We supply classroom kits to a large education manufacturer, who reopens the price with us every year.
We need a small tracked coding robot with LED eyes and a detachable two-finger gripper, for children from eight.

1. Volume is 20,000 a year. Aim at a factory cost of €40 with the gripper, and expect to be asked for less each year.
2. We are plastics moulders. Our presses run one material to a shot, and assembly is by hand. Boards are bought in.
3. Without the gripper it fits a tray space 125 mm long, 140 mm wide and 100 mm high. With it, the robot weighs under 350 g.
4. It carries 100 g of bricks on top, drives at 0.2 m/s or more, turns on the spot on a rubber mat, and keeps a programmed distance within 5%.
5. The gripper opens to 60 mm and slides a 30 g cube, 15 to 30 mm a side, over the floor. It survives 10 N on a fingertip and comes off by hand.
6. Children's bricks join by pins: 8 mm pitch, bore 4.85 mm, 7.8 mm deep with the last 0.8 mm open for the pin's lip, counterbore 6.2 × 0.8 mm. We want at least 20 holes on top, and some in front for tools.
7. Accessories plug into shrouded four-pin sockets of 2.0 mm pitch, with 5 V and a data bus, at the front, top and rear.
8. Each eye shows simple pictures over at least 12 × 16 mm, and vanishes when off. A camera looks ahead.
9. It follows a 20 mm black line on a white mat.
10. It runs for a one-hour lesson and charges from 5 V USB-C.
11. One key cuts all power even when a program hangs. The microphone can be cut by hand.
12. It is for indoor use, survives falls from a 0.75 m desk, and meets EN 71-1 and EN 62115, with the cell out of reach without a tool.

**Design reasoning**

**Turning on a mat sets the drive**

At the brief's limits the robot and its bricks weigh 0.45 kg, or 4.4 N. Straight driving needs little pull. Turning on the spot needs most, because the belts scrub sideways.

The axles are 62.4 mm apart and the track centres 106.4 mm. With all the weight under the axles and a friction of 1, the scrubbing moment is 4.4 × 31.2 = 137 N mm, so each track pulls 137 / 106.4 = 1.3 N. At the same friction a 30 g cube, dragged sideways 109 mm ahead, adds about 0.3 N. At the belt's pitch radius of 18.2 mm that makes 29 N mm. A common 12 × 10 mm gearmotor of 75:1 gives 30 N mm at 125 rpm on 5 V. One turn moves the belt 114.4 mm, so the speed is 0.24 m/s.

Timed driving would save the encoders, but speed falls by 0.03 / 0.11, about a quarter, between no load and rated load, far outside 5%. I therefore take the motor with a Hall encoder. Its seven pulses a motor turn make 525 a wheel turn, or 0.22 mm each. Lugs inside the belt run in notches of the wheels, so the belt cannot creep on them.

**Tracks without a tensioner**

A sprung idler would need a slide and a spring on each side. The cost aim decides against it. The belt is moulded 2% short and stretched over fixed axles. With a modulus of about 5.5 MPa, its 9.8 × 2.2 mm band pulls 5.5 × 21.6 × 0.02 = 2.4 N in each run. TPE relaxes, so how much pull stays is to be tested.

The two runs' 4.8 N must not bend the motor shafts. The sprocket's outer stub runs in a socket of the side cover, and the idler's 2.95 mm steel pin is held at both ends. Wheels are acetal, which runs on steel with a little grease. Sprockets, idlers, covers, lids and clamps are the same left and right, so each needs one mould. The belts' Z-shaped tread is mirrored and needs two.

**One cell, low between the axles**

Four AA rechargeables would suit 5 V motors, but weigh about 108 g against 44 g for one protected 18650. That would take the robot from 305 to 369 g, over the limit. The 18650 lies across the base between the axles. The motors lie in line behind it, and each takes about 30 mm of the 87 mm between the cheeks.

A rib at each end of the cell, braced by two webs, is meant to take a fall on the robot's side; its strength has yet to be worked out. A screwed strap holds the cell and the speaker.

**Eyes that vanish**

The visor is one smoked polycarbonate window, 2 mm thick, which passes a quarter of the light. It leans and bows, so a flat LED matrix would sit 6 to 12 mm behind the black mask's face, and its dots would blur. Instead, 88 LEDs on a flat board each feed a clear pipe, 5 to 11 mm long, that ends in a hole of the mask. The camera looks through its own chamfered hole above them.

With one material to a shot, visor, mask and light guide are separate pieces. Two screws through the display board clamp the stack together.

**A gripper that yields**

A small servo gives 10 N mm rated. Ten teeth driving forty make that 40 N mm, shared by two fingers that mesh 1:1. At 48 mm each tip presses 20 / 48 = 0.42 N. With a friction of 0.3, bare ABS tips would drag 0.25 N. A 30 g cube needs about 0.12 N on a smooth floor, but 0.3 N on a rubber mat at a friction of 1. So a strip of TPE, die-cut from self-adhesive sheet, faces each finger. At a friction of 0.5 the pair drags 0.42 N. The strips are 0.8 mm thick, which sets the fingers parallel on a 30 mm cube. A lift would add a second drive, and the brief asks only for sliding.

A 10 N push at a tip is 480 N mm, or 120 at the servo, four times its stall torque. So a wound spring joins the drive sector to its finger. It yields from 50 N mm and passes 75 at most, which is 19 at the servo. Forced open, each finger meets a round-ended rib 2° past its range. The ribs are 5 mm long and 3 mm thick, and pass the gripper's socket by 0.3 mm; thicker ones would run into it and the wall. One of them is tied to the screw boss beside it.

Two slit acetal pins hold the gripper in the bumper's outer holes. I estimate that each lets go at 14 N.

**Bricks, ports and the line**

The cap has 22 pin holes and the bumper three. The top port stands between the two rearmost holes, the front port under the bumper's, and the rear port beside the USB socket.

Five line sensors lie 8 mm apart, looking down through the base. A 20 mm line covers two or three of them, so either edge shows as it drifts.

**Power that a program cannot hold on**

The middle key toggles a load switch through a latch chip of its own, without the controller. A slider under the base cuts the microphone's supply and clocks.

Motors, ports, eyes, sound and logic add up to 2.65 A on a 5 V converter rated at 3 A. From a sagging cell that is about 2.65 × 5 / (3.3 × 0.9) = 4.5 A, and the cell gives 6 A.

**Shells for our presses**

At 20,000 a year every plastic piece except the fingers' strips is injection moulded, from 24 moulds. Shells are ABS with walls of about 1.6 to 3 mm. Slides form the bumper, the cheeks, the tail-light window and the gripper's pad. At the gripper's slots, the edges where mould halves shut on each other lean 3.5°.

Gearmotors, servo, cell, camera, speaker, antenna, sockets and 38 screws of three sizes are bought from standard ranges, which keeps a second source open in price talks.

**Built upward, opened by four screws**

The base takes idler pins, floor board, motors, wheels, belts and covers, then speaker, cell and main board. The head is built apart. Its leads to the main board are 130 to 150 mm long, so it lies on its side while they are plugged. Four screws from below then join the halves, and the same four open them for service. The gripper is built up on its floor, cover last, and a short lead joins it to the front port.

**Verdicts**

1. Cost: not costed. The stretched belts, shared left and right pieces and standard bought parts serve it. The 24 moulds weigh against it. Quotes must settle it before release.
2. One material to a shot, hand assembly: met.
3. Size: met, 108.6 × 124.4 × 85.7 mm. Mass: met by estimate, 305 g.
4. Bricks on top: met, 1 N on a ribbed roof. Even the 1.8 × 2 mm left between two counterbores, alone across the full 77 mm, would see 19 / 1.2 = 16 MPa, well below ABS's yield near 40. Speed: met, 0.24 m/s at rated load. Turning: to be tested. Scrubbing and the cube take 29 of the rated 30 N mm before any drag in belts and bearings, though the motors stall only at 110. Their heat above 30 has to be worked out, or a stronger winding taken. Distance: to be tested.
5. Opening: met, 67 mm at the tips and 64 between the front ends of their strips. Sliding: met by calculation on a smooth floor. On a rubber mat: to be tested. When the robot backs, the cube needs 0.3 N at a friction of 1, so the strips need a friction above 0.3 / (2 × 0.42) = 0.36. I assume 0.5. How long their glue holds in children's hands is also to be tested. The fingers ride 9.6 mm above the floor, so flatter things pass under them. Fingertip load: not yet shown. Forced open with the servo off, 10 N puts about 480 / 7.7 = 62 N on the outer end of a stop rib. A round 3 mm post there would see some 49 MPa at its root, and ABS yields near 40. The rib's section modulus is 5.65 mm³ against the post's 2.65, so even 480 / 5.7 = 84 N at the inner end makes only 49 × 84 / 62 × 2.65 / 5.65 = 31 MPa. On the bumper the gripper is likely to unclip first, at about 5 N, but not when it is held in the hand. With the tips pressed together the finger teeth see some 32 MPa. Neither sum counts the sharp feet of rib and tooth, which need fillets, or a push up or down, across the finger's 3.7 mm. Both must be worked out. Removal by hand: to be tested.
6. Pin holes: number met, 22 on top and three in front. Bore: met in front, 4.85 mm. On top: not exact, as four flats taper from 4.98 to 4.85 mm, with 5.4 to 5.3 across the corners; if pins slip there in tests, these bores must be round and parallel.
7. Ports: met, three of 2.0 mm pitch with 5 V and I²C.
8. Eyes: met, 14 × 18.8 mm each. Darkness when off: to be tested. Camera: met.
9. Line: to be tested.
10. Running time: to be tested. 7.4 Wh × 0.85 over about 4 W gives 1.6 hours. USB-C: met.
11. Power key and microphone: met. The slider does not cut the camera; only the power key does.
12. Falls and both standards: to be tested. Cell behind screws: met.

Two more weak spots remain. The side covers clear the floor by only 1.2 mm, so thick carpet or a sill will ground them. If the buyer expects either, which is still to be asked, the covers' lower edge must rise. The 5 V converter has 12% in hand and needs a test with both motors stalled, the ports fully loaded and the cell nearly empty.

design.py (build123d, millimetres) builds the pieces and their assembly, and ends with product, the parts list, where each made piece names the folder of its shop programs. Its other words: bodies: what moves as one, the first standing still; joins: how the copies of a body hold; joints: a tree, each at 0 in the pose drawn; flexible: thin and springy; stops: copies that meet at the end of a range; couples: gears, screws, belts and cables; rolls: how it runs on the floor; cables: drawn only; order: each copy with the way it comes from, and how far; show: about six seconds of the product at work; along: threaded on before the wire is fixed; in_place: wound, tied or threaded where it sits; limbs: a latch, tab or flap that bends as part of its piece; yearly: how many are made in a year; spec: the ratings, loads, sizes and flows of such a product; drives: what moves each axis; tools: tool points with their payload. Part 1 of 3:

FILE: design.py
import functools
import math
from bisect import bisect

from build123d import *


# The robot faces -y; +x is its left. The four shells and what they hide are drawn about the point on the floor between the wheels.
X, Y, Z = Vector(1, 0, 0), Vector(0, 1, 0), Vector(0, 0, 1)
SIDES = (1, -1)
DRAFT, BOSS_DRAFT = 0.6, 0.9
SHUT_OFF = 3.5  # the lean of edges along which a mould's halves shut on each other
FAR = 75

# Skin. A row is: z, half width, front y, front arc radius, front corner radius, rear y, rear corner radius, degrees by which the sides spread rearward.
FLOOR_Z, SEAM_Z, TOP_Z = 8, 13.4, 85.7
KEEL = [(FLOOR_Z, 42.8, -52.3, 147, 10.6, 48.6, 13.6, 0), (11.3, 46.15, -55.75, 150, 14, 51.95, 17, 0)]
WAIST = (SEAM_Z, 46.2, -55.8, 150, 14, 52, 17, 0)
SHOULDER = [(34, 45.8, -55.3, 140, 14.5, 51.6, 16.5, 0), (36.4, 45.5, -54.8, 128, 15.3, 51.3, 16, 0.3), (38.3, 44.7, -53.5, 104, 17, 50.5, 15, 0.7),
            (39.7, 43.4, -51.5, 84, 18.5, 49.3, 13.5, 0.9), (41.2, 42.2, -49.4, 76, 18.7, 47.7, 11.8, 0.9), (43.2, 41.3, -47.6, 72, 18.6, 45.8, 10.2, 0.9),
            (45.7, 40.7, -46.25, 70, 18.5, 44.6, 9.3, 0.9)]
NECK = (48.4, 40.4, -45.3, 69, 18.5, 44.1, 9, 0.9)
CROWN = (84, 38.6, -36.2, 65, 18, 42.4, 9, 0.9)
BODY_WALL, VISOR_WALL, CAP_WALL, BASE_WALL, FLOOR = 1.7, 2, 2, 2.95, 1.8  # walls
FLOOR_TOP, FLOOR_FILLET = FLOOR_Z + FLOOR, 1.5

# Seams between the shells
BUMPER = (29.8, 20, 24.8)  # half width at the foot and at the top, height
REAR_PANEL = (25, 20, 31)  # the base rises at the rear to frame the sockets
CHEEK = (36.5, 35.5, 26)  # and behind each track to carry the axles
VISOR_GAP = 0.15
VISOR_LIP_Z = 40.4  # under it the visor's flared foot ends in an upright land of 0.5, in place of a feather edge
VISOR_GATE_Z, GATE_ROOM, GATE_COVER = 77.6, (0.8, 1.4), 0.7  # a pocket in the body's edge for the stub of the visor's gate: how deep, how far under it, and the wall that hides it
VISOR_EDGE = [(-FAR, 40.2), (-19, 39.5), (-13.2, 44.6), (0, 58), (0.5, 95)]  # y, z
CAP_EDGE_FRONT = [(0, 82.5), (6, 82.3), (11, 81.9), (13.7, 81.1), (16.5, 79), (19.3, 76.7), (22, 74.9), (25, 74.3), (28.5, 74.7), (32, 75.8), (36, 77.6), (40, 78.4), (46, 78.5)]  # x, z
CAP_EDGE_SIDE = [(-15, 78.6), (0, 79), (14, 79.3), (24, 79.3), (31, 78.5), (38, 76.6), (46, 75.8)]  # y, z
CAP_FLAT = (TOP_Z, 30.3, -11.5, 900, 8, 30.5, 6, 0)
BROW = [(0, 0), (6, 0.15), (11, 0.7), (14, 1.7), (17, 3.6), (20, 5.8), (24, 8.5), (45, 22)]  # x, fall of the arch over the camera
CAP_PROUD, CAP_BEVEL, LOBE_FALL = 0.25, 1.6, 7.2

# Brick pin holes, to the Technic pin standard: a parallel bore of 4.85, 7.8 deep, 8 pitch, with a 6.2 x 0.8 counterbore, and its last 0.8 open for the pin's lip to spring into
PIN_PITCH, PIN_BORE, PIN_DEPTH, PIN_RECESS, PIN_RECESS_DEPTH = 8, 4.85, 7.8, 6.2, 0.8
PIN_CATCH = PIN_DEPTH - PIN_RECESS_DEPTH
GRID_Y, PIN_CORNERS, PIN_TUBE, GRID_RIB = -6.8, 5.45, 6.75, 1.3
TOP_HOLES = [(PIN_PITCH * i, GRID_Y + PIN_PITCH * j) for i in range(-2, 3) for j in range(5) if j < 4 or abs(i) == 2]
PAD_Y, PAD_Z, PAD = -56.6, 19, (31.5, 8.3)
LIP_SLOT, LIP_WALL = 1, 1.25  # behind the bumper's holes
PAD_BACK = PAD_Y + PIN_CATCH + LIP_SLOT + LIP_WALL

# Tracks
AXLE_Y, AXLE_Z, TRACK_X = 31.2, 20, 53.2
BELT_W, BELT_T, TREADS = 9.8, 2.2, 48
BELT_STRETCH = 1.2  # each end of the loop is drawn out this far on the wheels: 2% of its length, some 2.4 N in TPE of 70 Shore A
TREAD = [(4.6, 2.3), (3.1, 2.3), (3.1, 0.3), (-3.4, 1.8), (-4.6, 1.8), (-4.6, -2.3), (-3.1, -2.3), (-3.1, -0.3), (3.4, -1.8), (4.6, -1.8)]  # across, along
WHEEL_W, WHEEL_WALL, RIDGE_W = 10.8, 1.4, 2.8
NOTCHES, NOTCH, NOTCH_PHASE = 11, (5, 3.2, 2.2), -6  # width at the rim and at the root, depth
LUG, LUGS = (4.2, 2.6, 1.8), 23
BELT_PITCH = 4 * AXLE_Y / (LUGS - NOTCHES)  # of lugs and notches alike, in the middle of the fitted band
PITCH_R = NOTCHES * BELT_PITCH / (2 * math.pi)
WHEEL_R, BELT_BACK = PITCH_R - BELT_T / 2, PITCH_R + BELT_T / 2
LOOP_Y = AXLE_Y - BELT_STRETCH
BELT_LENGTH = 4 * LOOP_Y + 2 * math.pi * PITCH_R  # as moulded
WHEEL_X = TRACK_X - WHEEL_W / 2
STUB_D, STUB_END, JOURNAL_BORE, HUB_END, END_PLAY = 2.95, 60.5, 3.15, 8.5, 0.25  # axle ends that run in the side covers
HUB_BACK = (9, 1)  # the sprocket's hub toward the base, which takes the gate: across, long
PIN_KNURL_D, PIN_KNURL_L, PIN_HEAD = 3.2, 7, (5, 1)  # idler pin
CHEEK_IN = WAIST[1] - BASE_WALL + 0.1
IDLER_BOSS_X = 50.5

# Side covers
COVER_X, COVER_Y, COVER_R, COVER_DEPTH, COVER_WALL, COVER_BEVEL = 62.2, 30.5, 18.8, 3.2, 2.6, (2.2, 1.2)
SPAR_Z, SPAR = 13, (36.8, 1.5, 9)  # ribs between the wheels: length, thickness, depth
GROOVE_R, GROOVE_W, GROOVE_DEPTH = 11.2, 0.6, 0.35
LID_L, LID_W, LID_T, LID_GAP = 29, 12.6, 1.3, 0.3
LID_END_GAP = 0.55  # the seam opens toward the lid's ends, for the stub of its gate
SLOT_Y, SLOT = 12.5, (8.6, 2)
HOOK_DEPTH, HOOK_T, HOOK_W, BARB, BARB_RAMP = 10.4, 0.95, 5, 0.55, 15
POST_Y, POST_X, POST_ROOT_X, POST_FILLET, WELL_FLOOR = 4.5, 55.6, 45.9, 0.9, 1.5

# Face
CAMERA_Z, CAMERA_HOLE, CAMERA_BEVEL_D, CAMERA_SEAT_Y, CAMERA_BODY = 75.7, 7.2, 9.6, -34.8, (8.5, 3.7)
DOT_PITCH, DOT_D, DOT_PLAY, EYE_X, EYE_Z = 2.45, 1.9, 0.2, 12.25, 58.4
MASK_HOLE, PEG_PLAY = 2.05, 0.25  # the pegs locate the light guide, and its pipes stand free in the mask
DOTS = [(s * EYE_X + DOT_PITCH * (i - 2.5), EYE_Z + DOT_PITCH * (j - 3.5)) for s in (-1, 1) for i in range(6) for j in range(8) if i % 5 or j % 7]
PINHOLE_X, PINHOLE_Z, PINHOLE_D = 23.8, 41, 1
MASK_GAP, MASK_T = 0.15, 1.3  # the carrier's black mask lines the smoked visor
DISPLAY_Y, VISOR_BOSS_Y, PAD_CORNER = -30.4, -32.4, 1
LED_ROOM, GUIDE_Y, GUIDE_T, GUIDE = 0.95, -33.4, 1, (39.4, 20.2)  # the web that joins the light pipes
GUIDE_PEGS, PEG = [(0, EYE_Z + s * 6) for s in SIDES], (1.7, 3.2)
DECK_Z, DECK_T, DECK_REAR, FOOT_T = 40.6, 1.9, -20.5, 1.8
FACE_OUTLINE = [(27, 56), (21.8, 68.5), (16, 75.5), (7, 81.5)]  # display board, x and z
VISOR_SCREWS = [(s * 23.5, 52) for s in SIDES]
DISPLAY_SCREWS = [(s * 10.5, 73.5) for s in SIDES]
FOOT_SCREWS = [(s * 18, -24.5) for s in SIDES]

# Cap fittings and tail lights
KEY_Y, KEY_ROW, KEY_D, KEY_PITCH, KEY_GAP = 35.4, (31.5, 6.2), 8, 10, 0.25
TOP_PORT_Y, TOP_BOARD_Z, SWITCH_H, SWITCH_TRAVEL, KEY_LIFT = 24.3, 76.6, 2.1, 0.25, 0.2
KEY_WEB, KEY_BAR_Y, KEY_ARM = (80.1, 0.95), 29.9, (34.7, 1.4)  # underside and thickness of the keys' springs; the middle key's torsion bar; y and width of the outer keys' arms
KEY_STOPS = [(-4.3, 1.1), (4.3, 0.85)]  # feet of an outer key, which land only after its switch has closed: how far outward of the switch, and how far above the board
MARK_DEPTH, PORT_MARK = 0.25, (29, 3.4)
TOP_SCREWS = [(s * 26.5, 27.3) for s in SIDES]
CAP_SCREWS = [(s * 34.3, y) for s in SIDES for y in (8, 33)]
LUG_Z, LUG_T = 72, 2
TAIL_Z, TAIL_H, TAIL_TIP_Y, TAIL_PLAY = 46.8, 5, 35.9, 0.2
TAIL_LED = (13, 39.5)

SCREW_D, PILOT, CLEAR, BOSS_D, WELL_D = 2, 1.6, 2.3, 4.2, 4.6  # thread-forming screws for plastics
SMALL_PILOT, SMALL_CLEAR = 1.35, 2  # for the 1.7 mm screws
BOARD_T, MAIN_T, FLOOR_BOARD_T = 1.2, 1.6, 1.6
SHELL_SCREWS = [(s * x, y) for s in SIDES for x, y in ((33, -43), (28.5, 45.7))]
TOWER_Z, TOWER_FLOOR = 28, 2
MAIN_Z, MAIN_SCREWS = REAR_PANEL[2], [(s * x, y) for s in SIDES for x, y in ((32, -10), (18, 44.5))]
MOTOR_X, MOTOR, GEARBOX_L, CAN_L = CHEEK_IN - 0.1, (12, 10), 9, 15  # N20 gearmotor: 12 x 10 body, 3 mm D-shaft
SHAFT_D, SHAFT_FLAT, SHAFT_L = 3, 2.5, 10
CLAMP_X, CLAMP_SPAN, CLAMP_Z, CLAMP_W, CLAMP_T = MOTOR_X - GEARBOX_L - 0.75, 19.6, 21, 12, 1.5
CLAMP_ROOF, CLAMP_DRAW = 2, 0.15  # the screws draw the feet down this far, so that the roof presses on the motor
CELL_D, CELL_L, CELL_Y, CELL_Z = 18.4, 68, 8.4, 19.65  # 18650 with its protection board
CELL_X = 5  # it lies to the left, so that the legs of its socket on the main board stand beyond its end
CELL_STOP, CELL_BRACE = (1.4, 8), (3.4, 1.2)  # the rib at each of its ends, thick and wide, and the two webs behind that, long and thick
SPEAKER_D, SPEAKER_H, SPEAKER_Y = 28, 5.2, -17.5
RETAINER_Z, RETAINER_T, STRAP_T = FLOOR_TOP + SPEAKER_H, 2, 1.5
RETAINER_SCREWS = [(18.3, -12), (-18.3, -12), (0, 23)]
PORT, PORT_DEPTH, PORT_LEGS, PORT_PLAY = (9.9, 4.5), 8.8, 8.05, 0.2  # shrouded four-pin socket of the HY2.0 kind; its legs stand so far behind its mouth
PORT_PINS = [(2 * k - 3, -0.4) for k in range(4)]  # from pin 1 on, seen into the mouth with the keyway up
USB = (8.94, 3.26, 7.35)  # USB-C receptacle
REAR_FACE, MAIN_REAR, USB_X, REAR_PORT_X = 51.5, 50.1, -7.2, 7.2
FRONT_PORT_Y, FLOOR_BOARD_Z, FLOOR_BOARD = -54, 12, (57, PAD_BACK + 0.2, -32.2)
FLOOR_SCREWS = [(s * 24, -44.4) for s in SIDES]
SENSORS, MICROPHONE = [(8 * k, -35.1) for k in range(-2, 3)], (-23, -38)
SENSOR_PAIR, SENSOR_WINDOW, SENSOR_WALL = 3.1, 1.8, 1.2  # each line sensor is a lensed emitter and a lensed receiver, with a window each and a wall between them
SLIDER_AT, SLIDER_TRAVEL, SLIDER_NUB, SLIDER_PLAY = (22.8, -39.8), 1.5, (3, 1.8), 0.25

# Gripper, drawn about the point on its underside between the finger pivots
GRIP_HALF, GRIP_NOSE, GRIP_CHEEK, GRIP_HEEL, GRIP_TAIL, GRIP_PAD = 21, -20.5, -10, 14.2, 15, 18.4
GRIP_H, GRIP_ARCH, GRIP_WALL, GRIP_FLOOR, GRIP_PIN_Z = 22, 46, 1.6, 1.8, 11.4
GRIP_CORNER, GRIP_INNER_CORNER, GRIP_FILLET = 2.6, 1.2, GRIP_WALL / 2  # upright corners outside and inside; the inside corner under the roof
GRIP_CATCH, PIN_SHANK, PIN_LIP, PIN_LIP_W = 5.5, 4.78, 5.45, 2  # mounting pins
FINGER_Z, FINGER_T, FINGER_RANGE = 2.05, 3.7, (-20, 25)
FINGER = [(12, 3.8), (20, -4), (26.9, -6.3), (29.8, -10.5), (29.7, -13.5), (19.6, -47), (18, -47.3), (15.8, -43.6), (15.8, -24.6), (21.9, -15.5), (21.2, -12), (15.6, -9), (11.4, -6.4), (8, 0)]
FINGER_POCKET = [(26, -8.6), (28.2, -11.5), (18.9, -44.4), (17.2, -43), (17.2, -25), (23.4, -16)]
FINGER_WINDOW = [(17.6, -5), (23.2, -7), (22.2, -10), (16.9, -7.5)]
STOP_ANGLE, STOP_RIB = FINGER_RANGE[1] + 2, (5, 3, 3.6)  # where a finger that is forced open meets its rib; the rib, long, across and high
GRIP_STRIP = (16, 3, 0.8)  # the facing of a finger: long, high, thick
FINGER_HOLE, FINGER_LEAN, FINGER_RING = (22.4, -22.7), 17.5, 7.9
MODULE, FINGER_TEETH, SECTOR_TEETH, PINION_TEETH, PINION_SHIFT, BACKLASH, PINION_ANGLE = 0.7, 24, 40, 10, 0.4, 0.14, 226.5
PIVOT_X, PIVOT_D, PIVOT_PLAY = MODULE * FINGER_TEETH / 2, 7, 0.2
PINION_AT = Vector(PIVOT_X, 0) + Vector(MODULE * (SECTOR_TEETH + PINION_TEETH) / 2, 0).rotate(Axis.Z, PINION_ANGLE)
SERVO, SERVO_EAR, SERVO_HOLES, SPLINE_D = (16, 8.2, 13.2), (9.2, 1), 20, 3.9  # a micro servo: a 9 g one is taller than the housing
SERVO_SCREWS = [(s * SERVO_HOLES / 2, PINION_AT.Y) for s in SIDES]
SERVO_TOP, SERVO_EAR_Z = GRIP_FLOOR + SERVO[2], GRIP_FLOOR + SERVO_EAR[0]
SECTOR_Z, SECTOR_T, SLEEVE_D, PINION_T = SERVO_TOP + 0.2, 2, 9.2, 3.2
KEEPER, KEEPER_Z = (4.2, 2.2), SECTOR_Z + PINION_T + 0.4  # a ring under the roof keeps the pinion on its spline, and clears the stub of its gate
# Servo saver: the legs of a wound spring pinch a lug of the sector and a lug of the finger. It yields either way from 0.05 N m, and passes 0.075 N m at 45 degrees
SAVER_WIRE, SAVER_R, SAVER_TURNS, SAVER_PITCH, SAVER_PRELOAD = 0.9, 5.45, 6, 1.3, 90
SAVER_BEND, SAVER_LEG, SAVER_ANGLE, SAVER_SPREAD, SAVER_Z = 1.4, 3, -30, 14, 6.5
SECTOR_LUG, FINGER_LUG = (6.7, 8), (8.3, 9.6)  # inner and outer radius
GRIP_DECK, POST_TOP = FINGER_Z + FINGER_T + 0.25, SECTOR_Z + SECTOR_T + 0.2
GRIP_SCREWS = [(PIVOT_X, 0, 10.4), (-PIVOT_X, 0, 3.9), (-14.2, 9.4, 3.9)]  # where their heads bear
GRIP_SEAT = 1.5  # the floor of each screw's well
GRIP_BOARD_Y, GRIP_BOARD = 10.2, (-8, 19.8, 15)
GRIP_PORT, GRIP_PORT_Z, GRIP_PORT_PITCH, GRIP_PORT_LEGS = (7.5, 3.7, 6), 6.1, 1.5, 5.3  # JST ZH socket in the gripper's side: long, high, deep
# The gripper is pinned to the bumper, where it works; pulled off, it leaves the bumper bare
GRIPPER = Pos(0, PAD_Y - GRIP_PAD, PAD_Z - GRIP_PIN_Z)


def slope(degrees):
    return math.tan(math.radians(degrees))


def post(at, way, length, d, draft=DRAFT):
    """A round boss or core pin of diameter d at `at`, which narrows along `way`; a negative draft widens it."""
    foot = Plane(at, z_dir=way)
    return Solid.make_cone(d / 2, d / 2 - length * slope(draft), length, foot) if draft else Solid.make_cylinder(d / 2, length, foot)


def block(x0, x1, y0, y1, z0, z1, draft=DRAFT):
    """A rib or pocket with that outline at z0, which narrows toward z1."""
    w, d, h = abs(x1 - x0), abs(y1 - y0), abs(z1 - z0)
    lean = h * slope(draft)
    wedge = Solid.make_wedge(w, h, d, lean, lean, w - lean, d - lean).moved(Pos(-w / 2, 0, -d / 2))
    return wedge.moved(Pos((x0 + x1) / 2, (y0 + y1) / 2, z0) * Rot(90 if z1 > z0 else -90, 0, 0))


def pilot(at, way, depth, d=PILOT):
    """The cored hole for a thread-forming screw, with its lead-in."""
    return post(at, way, depth, d + depth * slope(0.7), 0.7) + post(at, way, 0.4, d + 0.6, 35)


def pin_hole(at, way, depth=PIN_CATCH + 0.1, bore=PIN_BORE):
    mouth = Vector(at) + way * PIN_RECESS_DEPTH
    return post(at, way, depth, bore, 0) + post(Vector(at) - way, way, 1 + PIN_RECESS_DEPTH, PIN_RECESS + 0.13, 2) + post(mouth, way, 0.3, bore + 0.5, 45)


def read(table, x):
    k = min(max(bisect([a for a, _ in table], x), 1), len(table) - 1)
    (a, u), (b, v) = table[k - 1], table[k]
    return u + (v - u) * (x - a) / (b - a)


def plan(row, inset=0.0, z=None):
    """The outline of one row seen from above: a bowed front, nearly straight sides and a flat back."""
    height, half, front, arc, nose, rear, tail, spread = row
    half, front, arc, nose, rear, tail = half - inset, front + inset, arc - inset, nose - inset, rear - inset, tail - inset
    side = lambda y: half + y * slope(spread)
    cheek = front + arc - math.sqrt(arc ** 2 - side(front + 10) ** 2)
    with BuildSketch(Plane.XY.offset(height if z is None else z)) as outline:
        with BuildLine():
            ThreePointArc((-side(cheek), cheek), (0, front), (side(cheek), cheek))
            Polyline((side(cheek), cheek), (side(rear), rear), (-side(rear), rear), (-side(cheek), cheek))
        make_face()
        fillet(outline.vertices().group_by(Axis.Y)[0], nose)
        fillet(outline.vertices().group_by(Axis.Y)[-1], tail)
    return outline.sketch.face()


def row_between(low, high, z):
    t = (z - low[0]) / (high[0] - low[0])
    return tuple(a + (b - a) * t for a, b in zip(low, high))


def head_row(z):
    return row_between(NECK, CROWN, z)


@functools.cache
def skin(wall=0.0):
    """Body and visor as one solid from just under the base's seam up, or the room that a wall of that thickness leaves."""
    rows = [row_between(WAIST, SHOULDER[0], SHOULDER[0][0] - 2.5 * k) for k in range(9, 0, -1)] + SHOULDER + [head_row(NECK[0] + (CROWN[0] - NECK[0]) * k / 13) for k in range(14)]
    sections = []
    for below, row, above in zip(rows[:1] + rows, rows, rows[1:] + rows[-1:]):
        lean = math.atan2((below[1] - above[1] + above[2] - below[2]) / 2, above[0] - below[0])
        sections.append(plan(row, wall * math.cos(lean), row[0] - wall * math.sin(lean)))
    with BuildPart() as solid:
        loft(sections)
    return solid.part


def stations(row, inset):
    """Points round the left half of a plan, from its nose to its back."""
    edges = sorted((e for e in plan(row, inset).edges() if (e @ 0.5).X > -1), key=lambda e: (e @ 0.5).Y)
    points = []
    for k, (edge, count) in enumerate(zip(edges, (12, 11, 9, 5, 6))):
        ends = sorted((0, 1), key=lambda t: (edge @ t).Y if 0 < k < 4 else (edge @ t).X)
        start, end = {0: (0.5, ends[1]), 4: (ends[1], 0.5)}.get(k, ends)
        points += [edge @ (start + (end - start) * i / count) for i in range(count)]
    return points + [edges[-1] @ 0.5]


def roof(x, y, rim):
    """Height of the cap: flat on top, falling to two lobes in front with the brow between them; rim is 1 at the bevel and 0 at the flat."""
    ramp = lambda v, a, b: min(max((v - a) / (b - a), 0), 1)
    ahead = max(CAP_FLAT[2] - y, 0)
    lobe = TOP_Z - LOBE_FALL * (ahead / 23) ** 1.8 - (2.4 * ramp(y, -34, -16) + (1 + 1.7 * ramp(x, 8, 36)) * ramp(y, 24, 39)) * rim ** 1.9
    brow = TOP_Z - 0.4 * (ahead / 25) ** 2 - read(BROW, x) if ahead else 0
    blend = max(1.2 - abs(lobe - brow), 0) ** 2 / 4.8 * ramp(ahead, 0, 12)
    return min(max(lobe, brow) + blend, TOP_Z)


def ring(points):
    loop = points + [Vector(-p.X, p.Y, p.Z) for p in points[-2:0:-1]]
    return Wire([Edge.make_spline(loop, periodic=True, parameters=list(range(len(loop) + 1)))])


@functools.cache
def cap_skin(wall=0.0):
    """The cap as a solid: a band that follows the head, a bevel, and the roof lofted in to the flat."""
    def on_head(inset, heights):
        return [a + (b - a) * ((z - a.Z) / (b.Z - a.Z)) for a, b, z in zip(stations(NECK, inset), stations(CROWN, inset), heights)]

    edge = [read(CAP_EDGE_FRONT, p.X) if p.Y < CAP_EDGE_SIDE[0][0] else read(CAP_EDGE_SIDE, p.Y) for p in stations(CROWN, -0.5)]
    high = [roof(p.X, p.Y, 1) for p in on_head(CAP_BEVEL, [z + 4 for z in edge])]
    foot = ring(on_head(wall - CAP_PROUD, [68] * len(edge)))
    band = ring(on_head(wall - CAP_PROUD, [(e + h) / 2 - 0.4 * wall for e, h in zip(edge, high)]))
    brim = on_head(CAP_BEVEL + 0.7 * wall, [h - 0.8 * wall for h in high])
    flat = stations(CAP_FLAT, 0.3 * wall)
    rings = [ring(brim)]
    for t in (0.15, 0.3, 0.46, 0.63, 0.81, 1):
        spots = [a + (b - a) * t for a, b in zip(brim, flat)]
        rings.append(ring([Vector(p.X, p.Y, (roof(p.X, p.Y, 1 - t) if t < 1 else TOP_Z) - wall) for p in spots]))
    return Solid(Shell([Face(foot), *Shell.make_loft([foot, band, rings[0]], ruled=True).faces(), *Shell.make_loft(rings).faces(), Face(rings[-1])])).fix()


@functools.cache
def under_cap():
    """All that lies below the cap's wavy edge. The front part falls forward by the draft of the visor's mould."""
    (y, z), (x, corner) = CAP_EDGE_SIDE[0], CAP_EDGE_FRONT[-1]
    with BuildPart() as zone:
        with BuildSketch(Plane.XZ.offset(-y - 1)):
            with BuildLine():
                Spline([(-a, b) for a, b in CAP_EDGE_FRONT[:0:-1]] + CAP_EDGE_FRONT)
                Polyline((x, corner), (FAR, corner), (FAR, -10), (-FAR, -10), (-FAR, corner), (-x, corner))
            make_face()
        extrude(amount=FAR, dir=(0, -1, -slope(DRAFT)))
        with BuildSketch(Plane.YZ):
            with BuildLine():
                Spline(CAP_EDGE_SIDE)
                Polyline(CAP_EDGE_SIDE[-1], (FAR, CAP_EDGE_SIDE[-1][1]), (FAR, -10), (y, -10), (y, z))
            make_face()
        extrude(amount=FAR, both=True)
    return zone.part


@functools.cache
def visor_zone(gap=0.0):
    with BuildPart() as zone:
        with BuildSketch(Plane.YZ.shift_origin((0, -gap, 0))) as side:
            Polygon(*VISOR_EDGE, (-FAR, VISOR_EDGE[-1][1]), align=None)
            fillet([v for v in side.vertices() if v.X > -FAR + 1 and v.Y < 60], 7)
        extrude(amount=FAR, both=True)
    return zone.part


@functools.cache
def base_zone():
    """All that lies below the seam between base and body."""
    with BuildPart() as zone:
        add(block(-FAR, FAR, -FAR, FAR, -10, SEAM_Z, 0))
        walls = [(Plane.XZ.offset(40), BUMPER, 7), (Plane.XZ.offset(-FAR), REAR_PANEL, 1.5), (Plane.YZ.offset(40), CHEEK, 1.5), (Plane.YZ.offset(-FAR), CHEEK, 1.5)]
        for wall, (foot, top, height), radius in walls:
            with BuildSketch(wall) as riser:
                Polygon((foot + 8, 0), (foot + 8, SEAM_Z), (foot, SEAM_Z), (top, height), (-top, height), (-foot, SEAM_Z), (-foot - 8, SEAM_Z), (-foot - 8, 0), align=None)
                fillet([v for v in riser.vertices() if abs(v.X) < foot + 1], radius)
            extrude(amount=FAR - 40)
    return zone.part


# ---- Base ----

def base_room(wall=BASE_WALL, floor=FLOOR_TOP):
    with BuildPart() as room:
        loft([plan(KEEL[0], wall - 2, floor), plan(WAIST, wall, 12.3), plan(WAIST, wall - 0.25, 35)], ruled=True)
        fillet(room.faces().sort_by(Axis.Z)[0].edges(), FLOOR_FILLET)
    return room.part


def port_channel():
    """The way along which the front socket slides into its tunnel."""
    half = PORT[0] / 2 + PORT_PLAY
    return block(-half, half, PAD_BACK - 0.1, -37.8, FLOOR_BOARD_Z + 0.1, FLOOR_BOARD_Z - PORT[1] - 0.1, 0)


def base_pockets():
    """What is cored from below: the screw wells, the room under the bumper's pin holes, and the notches round the front port."""
    wells = [post((x, y, TOWER_Z - TOWER_FLOOR), -Z, TOWER_Z, WELL_D, -DRAFT) for x, y in SHELL_SCREWS]
    notches = [block(s * 7.05, s * 10.5, -60, -51, 5, 10.2) for s in SIDES] + [block(-4.1, 4.1, -60, -51, 5, FLOOR_BOARD_Z - PORT[1] - 0.05)]
    return wells + notches + [block(a, b, -52.4, PAD_Y + PIN_CATCH - 0.6, 5, PAD_Z - 3.7) for a, b in ((-10.7, -6.4), (-4.2, 4.2), (6.4, 10.7))]


def bumper_holes():
    half = PORT[0] / 2 + PORT_PLAY
    tunnel = Solid.make_wedge(2 * half + 0.2, 9.5, PORT[1] + 0.4, 0.1, 0.1, 2 * half + 0.1, PORT[1] + 0.3).moved(Pos(-half - 0.1, PAD_BACK - 9.4, FLOOR_BOARD_Z - PORT[1] - 0.2))
    return [pin_hole((PIN_PITCH * k, PAD_Y, PAD_Z), Y) for k in (-1, 0, 1)] + [tunnel]


def lip_slot():
    """Cored from above behind the bumper's three holes: the pins' lips spring out into it."""
    half = PIN_PITCH + PIN_RECESS / 2 - 0.1
    return block(-half, half, PAD_Y + PIN_CATCH, PAD_Y + PIN_CATCH + LIP_SLOT, PAD_Z - PIN_RECESS / 2, PAD_Z + 5, 0)


def idler_hole(s):
    return post((s * (CHEEK_IN - 0.5), -AXLE_Y, AXLE_Z), X * s, 9, PIN_KNURL_D - 0.05, 0)


def floor_pilots():
    return [pilot((x, y, FLOOR_BOARD_Z), -Z, FLOOR_BOARD_Z - FLOOR_Z + 0.2, SMALL_PILOT) for x, y in FLOOR_SCREWS]


def cell_stops(foot):
    """A rib at each end of the cell, braced from behind against a fall on the robot's side"""
    (thick, wide), (long, web), face = CELL_STOP, CELL_BRACE, CELL_L / 2 + 0.1
    ribs = [block(CELL_X + s * face, CELL_X + s * (face + thick), CELL_Y - wide / 2, CELL_Y + wide / 2, foot, CELL_Z) for s in SIDES]
    return ribs + [block(CELL_X + s * face, CELL_X + s * (face + thick + long), CELL_Y + t * (wide / 2 - web), CELL_Y + t * wide / 2, foot, CELL_Z) for s in SIDES for t in SIDES]


@functools.cache
def cover_posts():
    """The two posts of a side cover and the webs that brace them, rounded into a foot that lies in the cheek. z = 0 is their root"""
    length = POST_X - POST_ROOT_X
    with BuildPart() as posts:
        Box(4 * POST_Y + 1.6, 11, 1, align=(Align.CENTER, Align.CENTER, Align.MAX))
        add([post((t * POST_Y, 0, length), -Z, length, BOSS_D + 0.1, -DRAFT) for t in SIDES])
        with BuildSketch():
            SlotOverall(4 * POST_Y - 1, 1.7)
            with Locations((POST_Y, 0), (-POST_Y, 0)):
                SlotOverall(8.8, 1.7, rotation=90)
        extrude(amount=length - 1.2, taper=1)
        fillet(posts.faces().filter_by(Plane.XY).sort_by(Axis.Z)[1].inner_wires()[0].edges(), POST_FILLET)
    return posts.part


@functools.cache
def make_base():
    sink = FLOOR_TOP - 0.4
    bosses = [(x, y, MAIN_Z, 6) for x, y in MAIN_SCREWS] + [(x, y, RETAINER_Z, 5.4) for x, y in RETAINER_SCREWS]
    bosses += [(s * CLAMP_X, AXLE_Y + t * CLAMP_SPAN / 2, CLAMP_Z - CLAMP_DRAW, 6) for s in SIDES for t in SIDES]
    with BuildPart() as cradle:  # saddles for the cell and the motors' cans
        add([block(x - 0.8, x + 0.8, CELL_Y - 10.6, CELL_Y + 10.6, sink, CELL_Z - 2) for x in (-23, 23)])
        add([block(x - 0.8, x + 0.8, AXLE_Y - span, AXLE_Y + span, sink, AXLE_Z - 0.5) for s in SIDES for x, span in ((s * CLAMP_X, CLAMP_SPAN / 2), (s * 23, 7.8))])
        add(post((-30, CELL_Y, CELL_Z), X, 60, CELL_D + 0.1, 0), mode=Mode.SUBTRACT)
        with BuildSketch(Plane.YZ):
            with Locations((AXLE_Y, AXLE_Z)):
                Circle(MOTOR[0] / 2 + 0.05)
                Rectangle(20, MOTOR[1], mode=Mode.INTERSECT)
        extrude(amount=40, both=True, mode=Mode.SUBTRACT)
    with BuildPart() as base:
        loft([plan(row) for row in (*KEEL, WAIST, SHOULDER[0])], ruled=True)
        add(base_zone(), mode=Mode.INTERSECT)
        loft([plan(WAIST, BODY_WALL + 0.15, SEAM_Z - 0.5), plan(WAIST, BODY_WALL + 0.25, SEAM_Z + 1.8)])  # lip inside the body
        add(base_room(), mode=Mode.SUBTRACT)
        with BuildSketch(Plane.XZ.offset(-PAD_Y - 2.2)):
            with Locations((0, PAD_Z)):
                SlotOverall(PAD[0] + 0.6, PAD[1] + 0.6)
        extrude(amount=2.2, taper=8)
        add([block(-12.2, 12.2, -53.2, PAD_BACK + 0.1, sink, PAD_Z + 3.7), block(-7.2, 7.2, -53.4, -36.3, FLOOR_TOP - 0.1, 6.2, 9)])
        # towers, bosses and ribs on the floor
        add([post((x, y, TOWER_Z), -Z, TOWER_Z - sink, WELL_D + 2.4, -DRAFT) for x, y in SHELL_SCREWS])
        add([post((x, y, z), -Z, z - sink, BOSS_D - 0.3, -BOSS_DRAFT) for x, y, z, _ in bosses])
        add([post((x, y, FLOOR_BOARD_Z), -Z, FLOOR_BOARD_Z - sink, BOSS_D - 0.4, 0) for x, y in FLOOR_SCREWS])
        add(cradle.part)
        add([block(s * 39.5, s * (CHEEK_IN + 0.3), AXLE_Y - 0.7, AXLE_Y + 0.7, sink, AXLE_Z - MOTOR[1] / 2) for s in SIDES])
        add(cell_stops(sink))
        with BuildSketch(Plane.XY.offset(sink)):  # speaker seat
            with Locations((0, SPEAKER_Y)):
                Circle(SPEAKER_D / 2 + 1.3)
                Circle(SPEAKER_D / 2 + 0.1, mode=Mode.SUBTRACT)
                Rectangle(40, 15, mode=Mode.INTERSECT)
        extrude(amount=1)
        add(post((*MICROPHONE, sink), Z, FLOOR_BOARD_Z - sink - 0.1, 3.6, 0))
        add([block(x - SENSOR_WALL / 2, x + SENSOR_WALL / 2, y - 2, y + 2, sink, FLOOR_BOARD_Z - 0.15, 0) for x, y in SENSORS])
        # outside the cheeks: idler bosses and the posts of the side covers
        for s in SIDES:
            add([post((s * 45, -AXLE_Y, AXLE_Z), X * s, WHEEL_X - 45.3, 9, 1), post((s * 45, -AXLE_Y, AXLE_Z), X * s, IDLER_BOSS_X - 45, 6.1),
                 Plane((s * POST_ROOT_X, 0, AXLE_Z), x_dir=Y, z_dir=X * s) * cover_posts()])
            add([idler_hole(s), *(pilot((s * POST_X, t * POST_Y, AXLE_Z), -X * s, 9) for t in SIDES)], mode=Mode.SUBTRACT)
            with BuildSketch(Plane.YZ.offset(s * 45)):  # the motor's shaft drops into a slot
                with Locations((AXLE_Y, AXLE_Z)):
                    Circle(2.1)
                    Polygon((-2.1, 0), (2.1, 0), (2.3, 8), (-2.3, 8), align=None)
            extrude(amount=2.2, both=True, mode=Mode.SUBTRACT)
        # openings
        add([*bumper_holes(), lip_slot(), port_channel()], mode=Mode.SUBTRACT)
        add([*base_pockets(), *floor_pilots(), *(pilot((x, y, z), -Z, depth) for x, y, z, depth in bosses)], mode=Mode.SUBTRACT)
        add([post((x, y, TOWER_Z), -Z, TOWER_FLOOR + 0.1, CLEAR, 0) for x, y in SHELL_SCREWS], mode=Mode.SUBTRACT)
        add([block(x - w / 2 - 0.22, x + w / 2 + 0.22, 47, 54, MAIN_Z + 1, MAIN_Z - h - 0.15) for x, (w, h) in ((USB_X, USB[:2]), (REAR_PORT_X, PORT))], mode=Mode.SUBTRACT)
        with BuildSketch(Plane.XY.offset(6)):  # line sensor windows, speaker grille and the slider's slot
            with Locations(*SENSORS):
                with GridLocations(SENSOR_PAIR, 0, 2, 1):
                    Circle(SENSOR_WINDOW / 2)
            with Locations((0, SPEAKER_Y)):
                Circle(0.9)
                for k in (1, 2, 3):
                    with PolarLocations(3.5 * k, 6 * k):
                        Circle(0.9)
            with Locations((SLIDER_AT[0] + SLIDER_TRAVEL / 2, SLIDER_AT[1])):
                Rectangle(SLIDER_NUB[0] + SLIDER_TRAVEL + 2 * SLIDER_PLAY, SLIDER_NUB[1] + 0.3)
        extrude(amount=FLOOR_TOP - 6, mode=Mode.SUBTRACT)
        add(post((*MICROPHONE, 7), Z, 6, 1.2, 0), mode=Mode.SUBTRACT)
    return base.part


# ---- Body, visor and cap ----

def side_x(y, z, inset=0.0):
    """Where the head's flat side lies."""
    _, half, *_, spread = head_row(z)
    return half - inset + y * slope(spread)


def edge_y(z):
    """Where the body's upright edge behind the visor lies."""
    return read([(b, a) for a, b in VISOR_EDGE[-2:]], z)


def wing_bevels(inset, drop=0.0, ahead=0.2):
    """A vee along the inner top edge of each wing of the visor or the mask, so that this edge falls forward enough for the mould's halves to shut along it"""
    (front, _), (rear, top) = CAP_EDGE_SIDE[:2]
    height = lambda y: top - drop - 0.15 + (y - rear) * slope(SHUT_OFF)
    first, last = (Vector(side_x(y, height(y), inset + 0.05), y, height(y)) for y in (front - ahead, rear + 1))
    with BuildPart() as bevels:
        with BuildSketch(Plane(first, x_dir=X, z_dir=-Y)):
            Polygon((0, 0), (20, 20), (-20, 20), align=None)
        extrude(amount=(last - first).length, dir=last - first)
        mirror(about=Plane.YZ)
    return bevels.part


def gate_pocket():
    """In the inner top corner of that edge, on the left side: room for the stub of the visor's gate"""
    deep, below = GATE_ROOM
    outer = side_x(0, VISOR_GATE_Z, GATE_COVER)
    return block(outer - 2, outer, -1, edge_y(VISOR_GATE_Z) + deep, VISOR_GATE_Z - below, TOP_Z, -DRAFT)


def lug_sockets():
    return [post((x, y, LUG_Z + LUG_T), Z, 8, BOSS_D + 0.2, -1) for x, y in CAP_SCREWS]


def deck_pilots():
    return [pilot((x, y, DECK_Z), -Z, 5.2) for x, y in FOOT_SCREWS]


def tail_window(play=0.0):
    """A band round the back of the head, with round ends at the sides. The lens is glued on its sill, and has the play above it."""
    with BuildPart() as window:
        with BuildSketch(Plane.YZ):
            with Locations((TAIL_TIP_Y + 15 - 0.6 * play, TAIL_Z + 0.4 * play)):
                SlotOverall(30, TAIL_H + play)
        extrude(amount=43, both=True)
    return window.part


@functools.cache
def make_body():
    with BuildPart() as fittings:  # bosses for the base, deck for the face, lugs for the cap
        add([post((x, y, TOWER_Z), Z, DECK_Z - TOWER_Z - 1.2 if y < 0 else 16, BOSS_D, -DRAFT) for x, y in SHELL_SCREWS])
        add([post((x, y, DECK_Z - 6.4), Z, 5, BOSS_D, -DRAFT) for x, y in FOOT_SCREWS])
        add([post((x, y, LUG_Z), Z, 10, 7.6, -DRAFT) for x, y in CAP_SCREWS])
        add(block(-50, 50, -60, DECK_REAR, DECK_Z - DECK_T, DECK_Z, 0))
        add(skin(BODY_WALL / 2), mode=Mode.INTERSECT)
    with BuildPart() as step:  # the deck rises inside the visor's foot and locates it
        add(block(-50, 50, -60, DECK_REAR, DECK_Z - DECK_T + 0.3, DECK_Z, 0))
        add(skin(VISOR_WALL + 0.15), mode=Mode.INTERSECT)
    with BuildPart() as body:
        add(skin())
        add(skin(BODY_WALL), mode=Mode.SUBTRACT)
        add(fittings.part)
        add(under_cap(), mode=Mode.INTERSECT)
        add(visor_zone(), mode=Mode.SUBTRACT)
        add(base_zone(), mode=Mode.SUBTRACT)
        add(step.part)
        add([*lug_sockets(), *deck_pilots(), gate_pocket(), *(pilot((x, y, TOWER_Z), Z, 10) for x, y in SHELL_SCREWS)], mode=Mode.SUBTRACT)
        add([post((x, y, LUG_Z - 0.1), Z, LUG_T + 0.2, CLEAR, 0) for x, y in CAP_SCREWS], mode=Mode.SUBTRACT)
        add(tail_window(TAIL_PLAY), mode=Mode.SUBTRACT)
        add(block(-18.5, 18.5, MAIN_REAR - 3, MAIN_REAR + 0.35, MAIN_Z - 1, MAIN_Z + MAIN_T + 0.6), mode=Mode.SUBTRACT)  # room for the main board's edge
    return body.part


def camera_bevel():
    """The chamfer round the lens, square to the leaning face."""
    lean = math.atan2(CROWN[2] - NECK[2], CROWN[0] - NECK[0])
    outward = Vector(0, -math.cos(lean), math.sin(lean))
    return post(Vector(0, head_row(CAMERA_Z)[2], CAMERA_Z) + outward, -outward, 2.5, CAMERA_BEVEL_D + 2, 45)


@functools.cache
def make_visor():
    """One unbroken smoked window, which passes a quarter of the light: lit dots show through it, and unlit ones vanish."""
    with BuildPart() as fittings:  # camera seat and screw bosses
        add(post((0, CAMERA_SEAT_Y, CAMERA_Z), -Y, 5, CAMERA_HOLE + 2.6, -1))
        add([post((x, VISOR_BOSS_Y, z), -Y, 10, BOSS_D, -DRAFT) for x, z in VISOR_SCREWS])
        add(skin(VISOR_WALL / 2), mode=Mode.INTERSECT)
    with BuildPart() as visor:
        add(skin())
        add(skin(VISOR_WALL), mode=Mode.SUBTRACT)
        add(visor_zone(VISOR_GAP), mode=Mode.INTERSECT)
        add(under_cap(), mode=Mode.INTERSECT)
        extrude(plan(row_between(*SHOULDER[3:5], VISOR_LIP_Z), z=SHOULDER[2][0]), amount=TOP_Z, dir=Z, mode=Mode.INTERSECT)  # the land round the foot
        add(wing_bevels(VISOR_WALL), mode=Mode.SUBTRACT)
        add(fittings.part)
        add([post((0, CAMERA_SEAT_Y + 0.1, CAMERA_Z), -Y, 6, CAMERA_HOLE, 0), camera_bevel(), *(pilot((x, VISOR_BOSS_Y, z), -Y, 5.5) for x, z in VISOR_SCREWS)], mode=Mode.SUBTRACT)
        with BuildSketch(Plane.XZ.offset(-GUIDE_Y)):
            with Locations((PINHOLE_X, PINHOLE_Z), (-PINHOLE_X, PINHOLE_Z)):
                Circle(PINHOLE_D / 2)
        extrude(amount=18, mode=Mode.SUBTRACT)
    return visor.part


def top_holes():
    """Pin holes whose four flats close in to the standard's bore where their tube ends; there the pin's lip springs out under them."""
    half, below = PIN_BORE / 2 + (PIN_CATCH - PIN_RECESS_DEPTH) * slope(DRAFT), -PIN_RECESS_DEPTH
    with BuildPart() as hole:
        add([block(-half, half, -half, half, below, -PIN_DEPTH - 1).rotate(Axis.Z, 45), block(-half - 0.4, half + 0.4, -half - 0.4, half + 0.4, below, below - 0.4, 45).rotate(Axis.Z, 45),
             post((0, 0, below), Z, 2, PIN_RECESS + 1, 0)])
        add(post((0, 0, 0), -Z, PIN_DEPTH + 0.1, PIN_CORNERS) + post((0, 0, 1), -Z, 1 - below, PIN_RECESS + 0.13, 2), mode=Mode.INTERSECT)
    return [Pos(x, y, TOP_Z) * hole.part for x, y in TOP_HOLES]


def grid_ribs():
    """They join the tubes, and cross under each hole to bar it"""
    foot, reach, half = TOP_Z - PIN_DEPTH - 1, PIN_TUBE / 2 - 0.2, GRID_RIB / 2
    rows = [[(x, y) for x, y in TOP_HOLES if y == row] for row in sorted({y for _, y in TOP_HOLES})]
    columns = [[(x, y) for x, y in TOP_HOLES if x == column] for column in sorted({x for x, _ in TOP_HOLES})]
    runs = rows[:-1] + [[hole] for hole in rows[-1]]
    return ([block(run[0][0] - reach, run[-1][0] + reach, run[0][1] - half, run[0][1] + half, foot, TOP_Z - 1, -DRAFT) for run in runs] +
            [block(run[0][0] - half, run[0][0] + half, run[0][1] - reach, run[-1][1] + reach, foot, TOP_Z - 1, -DRAFT) for run in columns])


def key_row(play=0.0):
    with BuildSketch() as row:
        with Locations((0, KEY_Y)):
            SlotOverall(KEY_ROW[0] - 2 * play, KEY_ROW[1] - 2 * play)
            Circle(KEY_D / 2 - play)
    return row.sketch

@functools.cache
def cap_fittings():
    """Under the roof: tubes round the pin holes, screw bosses, and ribs that locate the face's wings and hold the key strip down"""
    with BuildPart() as fittings:
        add([post((x, y, LUG_Z + LUG_T), Z, 13, BOSS_D, -DRAFT) for x, y in CAP_SCREWS])
        add([block(s * 32, s * 35.2, -8.65, -7.35, TOP_Z, 76.5) for s in SIDES])
        add([block(s * 34.6, s * 40, y - 0.6, y + 0.6, TOP_Z, 79.6) for s in SIDES for y in (-8, *{y for _, y in CAP_SCREWS})])
        add([p for x, y in TOP_SCREWS for p in (post((x, y, TOP_BOARD_Z), Z, 9, BOSS_D - 0.2, -BOSS_DRAFT), block(x - 3.3, x + 3.3, y - 0.65, y + 0.65, TOP_Z, sum(KEY_WEB) + 0.05))])
        add(cap_skin(CAP_WALL / 2), mode=Mode.INTERSECT)
        add([post((x, y, TOP_Z - PIN_CATCH), Z, PIN_CATCH - 1, PIN_TUBE, -0.8) for x, y in TOP_HOLES] + grid_ribs())
        add([pilot((x, y, LUG_Z + LUG_T), Z, 7) for x, y in CAP_SCREWS] + [pilot((x, y, TOP_BOARD_Z), Z, 6, SMALL_PILOT) for x, y in TOP_SCREWS], mode=Mode.SUBTRACT)
    return fittings.part


def cap_windows():
    """For the keys and the top port."""
    with BuildPart() as windows:
        with BuildSketch(Plane.XY.offset(TOP_Z - CAP_WALL - 0.1)):
            with Locations((0, TOP_PORT_Y)):
                Rectangle(PORT[0] + 0.6, PORT[1] + 0.6)
            with Locations(*((s * (PORT[0] / 2 - 0.6), TOP_PORT_Y + PORT[1] / 2 + 0.2) for s in SIDES)):
                Rectangle(1.8, 1.8)
        extrude(amount=CAP_WALL + 1)
        with BuildSketch(Plane.XY.offset(KEY_WEB[0])):
            add(key_row())
        extrude(amount=TOP_Z + 1 - KEY_WEB[0])
    return windows.solids()


def port_mark():
    """A fine ring behind the top port."""
    y, d = PORT_MARK
    return post((0, y, TOP_Z - MARK_DEPTH), Z, 1, d, 0) - post((0, y, TOP_Z - MARK_DEPTH), Z, 1, d - 1, 0)


@functools.cache
def make_cap():
    with BuildPart() as cap:
        add(cap_skin())
        add(under_cap(), mode=Mode.SUBTRACT)
        add(cap_skin(CAP_WALL), mode=Mode.SUBTRACT)
        add(cap_fittings())
        add([*top_holes(), *cap_windows(), port_mark()], mode=Mode.SUBTRACT)
    return cap.part


KEY_FOOT_Z = TOP_BOARD_Z + SWITCH_H + KEY_LIFT


def key_pockets():
    """The keys are cored from below"""
    return [post((x, KEY_Y, KEY_WEB[0]), Z, 2.2, d, 2) for x, d in ((0, 5), *((s * KEY_PITCH + t * 2.25, 2.2) for s in SIDES for t in SIDES))]


def key_marks():
    """An arrow sunk into each outer key, and a split ring with a bar into the middle one."""
    with BuildPart() as marks:
        with BuildSketch(Plane.XY.offset(KEY_WEB[0] + 2)):
            with Locations((0, KEY_Y)):
                Circle(2.3)
                Circle(1.7, mode=Mode.SUBTRACT)
                Rectangle(1.8, 3, align=(Align.CENTER, Align.MAX), mode=Mode.SUBTRACT)
                Rectangle(0.6, 2.6, align=(Align.CENTER, Align.MAX))
                with PolarLocations(KEY_PITCH, 2):
                    RegularPolygon(1.4, 3)
        extrude(amount=TOP_Z + 1 - KEY_WEB[0] - 2)
        add(Pos(0, 0, -MARK_DEPTH) * cap_skin(), mode=Mode.SUBTRACT)
    return marks.solids()


@functools.cache
def make_key_strip():
    """Three flush keys between two sleeves: the outer ones on cranked spring arms, with feet that stop them on the board, the middle one on a torsion bar."""
    (low, web), (sleeve_x, sleeve_y), (arm_y, arm) = KEY_WEB, TOP_SCREWS[0], KEY_ARM
    with BuildPart() as strip:
        with BuildSketch(Plane.XY.offset(low)):
            add(key_row(KEY_GAP))
            with Locations((0, KEY_Y)):
                Circle(KEY_D / 2 + 0.2, mode=Mode.SUBTRACT)
                Rectangle(KEY_D + 0.1, KEY_D, mode=Mode.SUBTRACT)
                Circle(KEY_D / 2 - KEY_GAP)
        extrude(amount=TOP_Z + 0.2 - low, taper=DRAFT)
        add(cap_skin(), mode=Mode.INTERSECT)
        add(key_marks(), mode=Mode.SUBTRACT)
        with BuildSketch(Plane.XY.offset(low)):
            with BuildLine():
                FilletPolyline((KEY_ROW[0] / 2 - 1.2, arm_y), (sleeve_x + 1, arm_y), (sleeve_x + 1, sleeve_y + 2.4), radius=1.8)
            trace(line_width=arm)
            mirror(about=Plane.YZ)
            with Locations((0, KEY_BAR_Y)):
                Rectangle(2 * sleeve_x, 1.2)
                Rectangle(3.4, 2.6, align=(Align.CENTER, Align.MIN))
        extrude(amount=web, dir=Z)
        add([post((x, y, low + web), -Z, low + web - TOP_BOARD_Z, BOSS_D + 2.8) for x, y in TOP_SCREWS])
        add([post((x, y, TOP_BOARD_Z), Z, 8, BOSS_D, -BOSS_DRAFT) for x, y in TOP_SCREWS] + key_pockets(), mode=Mode.SUBTRACT)
        add([post((k * KEY_PITCH, KEY_Y, KEY_FOOT_Z), Z, 4, 2, -1) for k in (-1, 0, 1)])
        add([post((s * (KEY_PITCH + out), KEY_Y, TOP_BOARD_Z + gap), Z, 4, 1.4, -1) for s in SIDES for out, gap in KEY_STOPS])
    return strip.part


def tail_prisms():
    """Each catches the light of the LED below it and turns it rearward. Their noses stand free inside the head, and one takes the gate"""
    y, low, high, nose = TAIL_LED[1], TAIL_Z - TAIL_H / 2 + 0.2, TAIL_H - 0.4, TAIL_TIP_Y - 0.2
    with BuildPart() as prisms:
        with BuildSketch(Plane.XZ.offset(-y - 4.3)):
            with Locations(*((s * TAIL_LED[0], TAIL_Z) for s in SIDES)):
                Rectangle(2.7, high)
        extrude(amount=y + 4.3 - nose, taper=DRAFT)
        with BuildSketch(Plane.YZ):
            Polygon((nose, low + 1.3), (y - 1.8, low + 1.4), (y + high - 3.2, low + high), (nose, low + high), align=None)
        extrude(amount=FAR, both=True, mode=Mode.SUBTRACT)
    return prisms.part


@functools.cache
def make_tail_lens():
    """Both tail lights behind one frosted bar, whose tips come round the corners."""
    with BuildPart() as lens:
        add(tail_window())
        add(skin(), mode=Mode.INTERSECT)
        add(skin(BODY_WALL), mode=Mode.SUBTRACT)
        add(tail_prisms())
    return lens.part


# ---- Face ----

MASK_FRONT = VISOR_WALL + MASK_GAP
MASK_BACK = MASK_FRONT + MASK_T


def mask_y(x, z):
    """Where the mask's face lies."""
    _, _, front, arc, *_ = head_row(z)
    return front + arc - math.sqrt((arc - MASK_FRONT) ** 2 - x ** 2)


@functools.cache
def make_light_guide():
    """88 polished pipes of clear PC on one web. Each takes the light from close over its LED and carries it by total reflection, whatever its length, to a frosted end in the mask."""
    back, (peg, peg_length) = GUIDE_Y + GUIDE_T, PEG
    with BuildPart() as guide:
        # 0.2 under the dots' size, so that all enter their holes
        add([post((x, mask_y(x, z) - 1, z), Y, GUIDE_Y - mask_y(x, z) + 1.2, DOT_D - DOT_PLAY - 0.02, -0.55) for x, z in DOTS])
        add(skin(MASK_FRONT), mode=Mode.INTERSECT)
        with BuildSketch(Plane.XZ.offset(-GUIDE_Y)) as outline:
            with Locations((0, EYE_Z)):
                Rectangle(*GUIDE)
            chamfer(outline.vertices(), 2)
        extrude(amount=-GUIDE_T)
        add([post((x, back, z), Y, DISPLAY_Y - LED_ROOM - back, DOT_D - DOT_PLAY, 0) for x, z in DOTS])
        # pegs find the carrier before the pipes do, and their heels bear on the display board
        add([p for x, z in GUIDE_PEGS for p in (post((x, GUIDE_Y, z), -Y, peg_length - 0.5, peg, 0), post((x, GUIDE_Y - peg_length + 0.5, z), -Y, 0.5, peg, 35), post((x, back, z), Y, DISPLAY_Y - back, peg, 0))])
    return guide.part


def visor_sockets():
    """Room for the visor's screw bosses and its camera seat."""
    return [post((x, VISOR_BOSS_Y, z), -Y, 10, BOSS_D + 0.2, -DRAFT) for x, z in VISOR_SCREWS] + [post((0, CAMERA_SEAT_Y + 0.1, CAMERA_Z), -Y, 5, CAMERA_HOLE + 2.9, -1)]


def sole_cores():
    """Screw holes through the carrier's foot, and notches behind the visor's pinholes."""
    return [post((x, y, DECK_Z - 1), Z, 3.2, CLEAR, 0) for x, y in FOOT_SCREWS] + [block(s * PINHOLE_X - 0.6, s * PINHOLE_X + 0.6, -50, -36, DECK_Z - 1, PINHOLE_Z + PINHOLE_D / 2, 0) for s in SIDES]


def mask_zone():
    return visor_zone(VISOR_GAP) & Pos(0, 0, -MASK_GAP) * under_cap()


@functools.cache
def make_carrier():
    """A black mask that lines the visor and hides the inside, with a hole for each dot, the camera's window, posts for the light guide and the display board, and a foot"""
    window = CAMERA_BODY[0] + 0.2
    with BuildPart() as fittings:
        add([post((x, DISPLAY_Y, z), -Y, 11, BOSS_D + 2.2, -DRAFT) for x, z in VISOR_SCREWS] + [post((x, DISPLAY_Y, z), -Y, 7, BOSS_D - 0.4, -DRAFT) for x, z in DISPLAY_SCREWS])
        add([post((x, GUIDE_Y, z), -Y, 10, BOSS_D - 0.2, -DRAFT) for x, z in GUIDE_PEGS])
        with BuildSketch(Plane.XZ.offset(-VISOR_BOSS_Y)):
            with Locations((0, CAMERA_Z)):
                RectangleRounded(window + 3.2, window + 3.2, 1.5)
        extrude(amount=6, taper=-DRAFT)
        with BuildSketch(Plane.XZ.offset(-DECK_REAR + 0.5)):
            with Locations((0, DECK_Z + FOOT_T - 0.04)):
                Rectangle(2 * PINHOLE_X - 4.6, FOOT_T + 1, align=(Align.CENTER, Align.MAX))
        extrude(amount=29, taper=-DRAFT)
        add(skin(MASK_FRONT + MASK_T / 2), mode=Mode.INTERSECT)
    with BuildPart() as carrier:
        add(skin(MASK_FRONT))
        add(skin(MASK_BACK), mode=Mode.SUBTRACT)
        add(mask_zone(), mode=Mode.INTERSECT)
        add(wing_bevels(MASK_BACK, MASK_GAP), mode=Mode.SUBTRACT)
        add(fittings.part)
        add(block(-FAR, FAR, -FAR, FAR, DECK_Z, TOP_Z, 0), mode=Mode.INTERSECT)
        add(visor_sockets() + sole_cores(), mode=Mode.SUBTRACT)
        add([pilot((x, DISPLAY_Y, z), -Y, 4.4, SMALL_PILOT) for x, z in DISPLAY_SCREWS] + [post((x, DISPLAY_Y, z), -Y, 2.1, CLEAR, 0) for x, z in VISOR_SCREWS], mode=Mode.SUBTRACT)
        add([pilot((x, GUIDE_Y, z), -Y, GUIDE_Y - mask_y(x, z) - MASK_T, PEG[0] + PEG_PLAY) for x, z in GUIDE_PEGS], mode=Mode.SUBTRACT)
        with BuildSketch(Plane.XZ.offset(-DISPLAY_Y)):
            with Locations(*DOTS):
                Circle(MASK_HOLE / 2)
        extrude(amount=15, mode=Mode.SUBTRACT)
        with BuildSketch(Plane.XZ.offset(-VISOR_BOSS_Y)):
            with Locations((0, CAMERA_Z)):
                Rectangle(window, window)
        extrude(amount=8, taper=-DRAFT, mode=Mode.SUBTRACT)
    return carrier.part


def make_camera():
    side, depth = CAMERA_BODY
    with BuildPart() as camera:
        Box(side, side, depth, align=(Align.CENTER, Align.CENTER, Align.MAX))
        add(post((0, 0, 0), Z, 2.1, CAMERA_HOLE - 0.2, 0))
        chamfer(camera.edges().group_by(Axis.Z)[-1], 0.4)
        add(post((0, 0, 2.1), -Z, 0.6, 4.6, 50), mode=Mode.SUBTRACT)
        with Locations((0, 0, -0.2)):
            Sphere(2.1)
    return camera.part


def foam_pad(length, width):
    with BuildPart() as pad:
        with BuildSketch():
            RectangleRounded(length, width, PAD_CORNER)
        extrude(amount=1)
    return pad.part


def make_camera_pad():
    return foam_pad(7, 7)


def make_cell_pad():
    return foam_pad(40, 8)


# ---- Tracks ----

def notch_outline(grow=0.0):
    rim, root, depth = NOTCH
    with BuildSketch() as notches:
        with PolarLocations(WHEEL_R, NOTCHES):
            Polygon((-depth - grow, -root / 2 - 0.7 * grow), (0.3, -rim / 2 - 0.2 - 1.1 * grow), (0.3, rim / 2 + 0.2 + 1.1 * grow), (-depth - grow, root / 2 + 0.7 * grow), align=None)
    return notches.sketch


def wheel_room():
    """The hollow on the wheel's outer side, which follows the notches"""
    with BuildPart() as room:
        add(post((0, 0, WHEEL_WALL), Z, WHEEL_W, 2 * (WHEEL_R - WHEEL_WALL) - 0.3, -DRAFT))
        extrude(notch_outline(WHEEL_WALL - 0.1), amount=WHEEL_W + 2, taper=DRAFT, mode=Mode.SUBTRACT)
    return room.part


@functools.cache
def wheel():
    """A rim with a row of notches on each side of the ridge that guides the belt. z = 0 is its inner face."""
    middle = WHEEL_W / 2
    with BuildPart() as rim:
        add([post((0, 0, middle), Z * s, middle, 2 * WHEEL_R) for s in SIDES])
        chamfer([rim.edges().sort_by(Axis.Z)[k] for k in (0, -1)], 0.4)
        for s in SIDES:
            extrude(notch_outline().moved(Pos(0, 0, middle + s * RIDGE_W / 2)), amount=middle, dir=Z * s, taper=-DRAFT, mode=Mode.SUBTRACT)
        add(wheel_room(), mode=Mode.SUBTRACT)
        with BuildSketch(Plane.XY.offset(WHEEL_WALL)):
            with PolarLocations(8.6, 3):
                Rectangle(11.6, 1)
        extrude(amount=2.8)
    return rim.part


def d_section(d, flat):
    with BuildSketch() as section:
        Circle(d / 2)
        with Locations((0, flat - d / 2)):
            Rectangle(d, d, align=(Align.CENTER, Align.MIN), mode=Mode.SUBTRACT)
    return section.sketch


SHAFT_END = MOTOR_X + SHAFT_L - WHEEL_X


@functools.cache
def make_sprocket():
    hub, back = HUB_BACK
    with BuildPart() as sprocket:
        add(wheel())
        add([post((0, 0, 0), -Z, back, hub, 1), post((0, 0, WHEEL_WALL), Z, SHAFT_END, 6), post((0, 0, SHAFT_END), Z, HUB_END - SHAFT_END, 4.2),
             post((0, 0, HUB_END), Z, STUB_END - WHEEL_X - HUB_END, STUB_D, 0)])  # hub, and the stub that runs in the cover
        chamfer(sprocket.edges().sort_by(Axis.Z)[-1], 0.3)
        extrude(d_section(SHAFT_D - 0.04, SHAFT_FLAT - 0.04).moved(Pos(0, 0, SHAFT_END)), amount=-SHAFT_END - 2, mode=Mode.SUBTRACT)  # tight on the N20's D-shaft: the flat drives, the cover keeps it on
        add(post((0, 0, -back), Z, 0.9, SHAFT_D + 0.7, 45), mode=Mode.SUBTRACT)
    return sprocket.part


IDLER_RECESS = IDLER_BOSS_X - WHEEL_X + END_PLAY


@functools.cache
def make_idler():
    with BuildPart() as idler:
        add(wheel())
        add([post((0, 0, WHEEL_WALL), Z, IDLER_RECESS + 0.1, 9.4), post((0, 0, WHEEL_WALL), Z, HUB_END - WHEEL_WALL, 5.8)])
        add([post((0, 0, 0), Z, IDLER_RECESS, 6.8, 2), post((0, 0, 0), Z, WHEEL_W, JOURNAL_BORE, 0), post((0, 0, IDLER_RECESS), Z, 0.4, JOURNAL_BORE + 0.6, 45)], mode=Mode.SUBTRACT)
    return idler.part
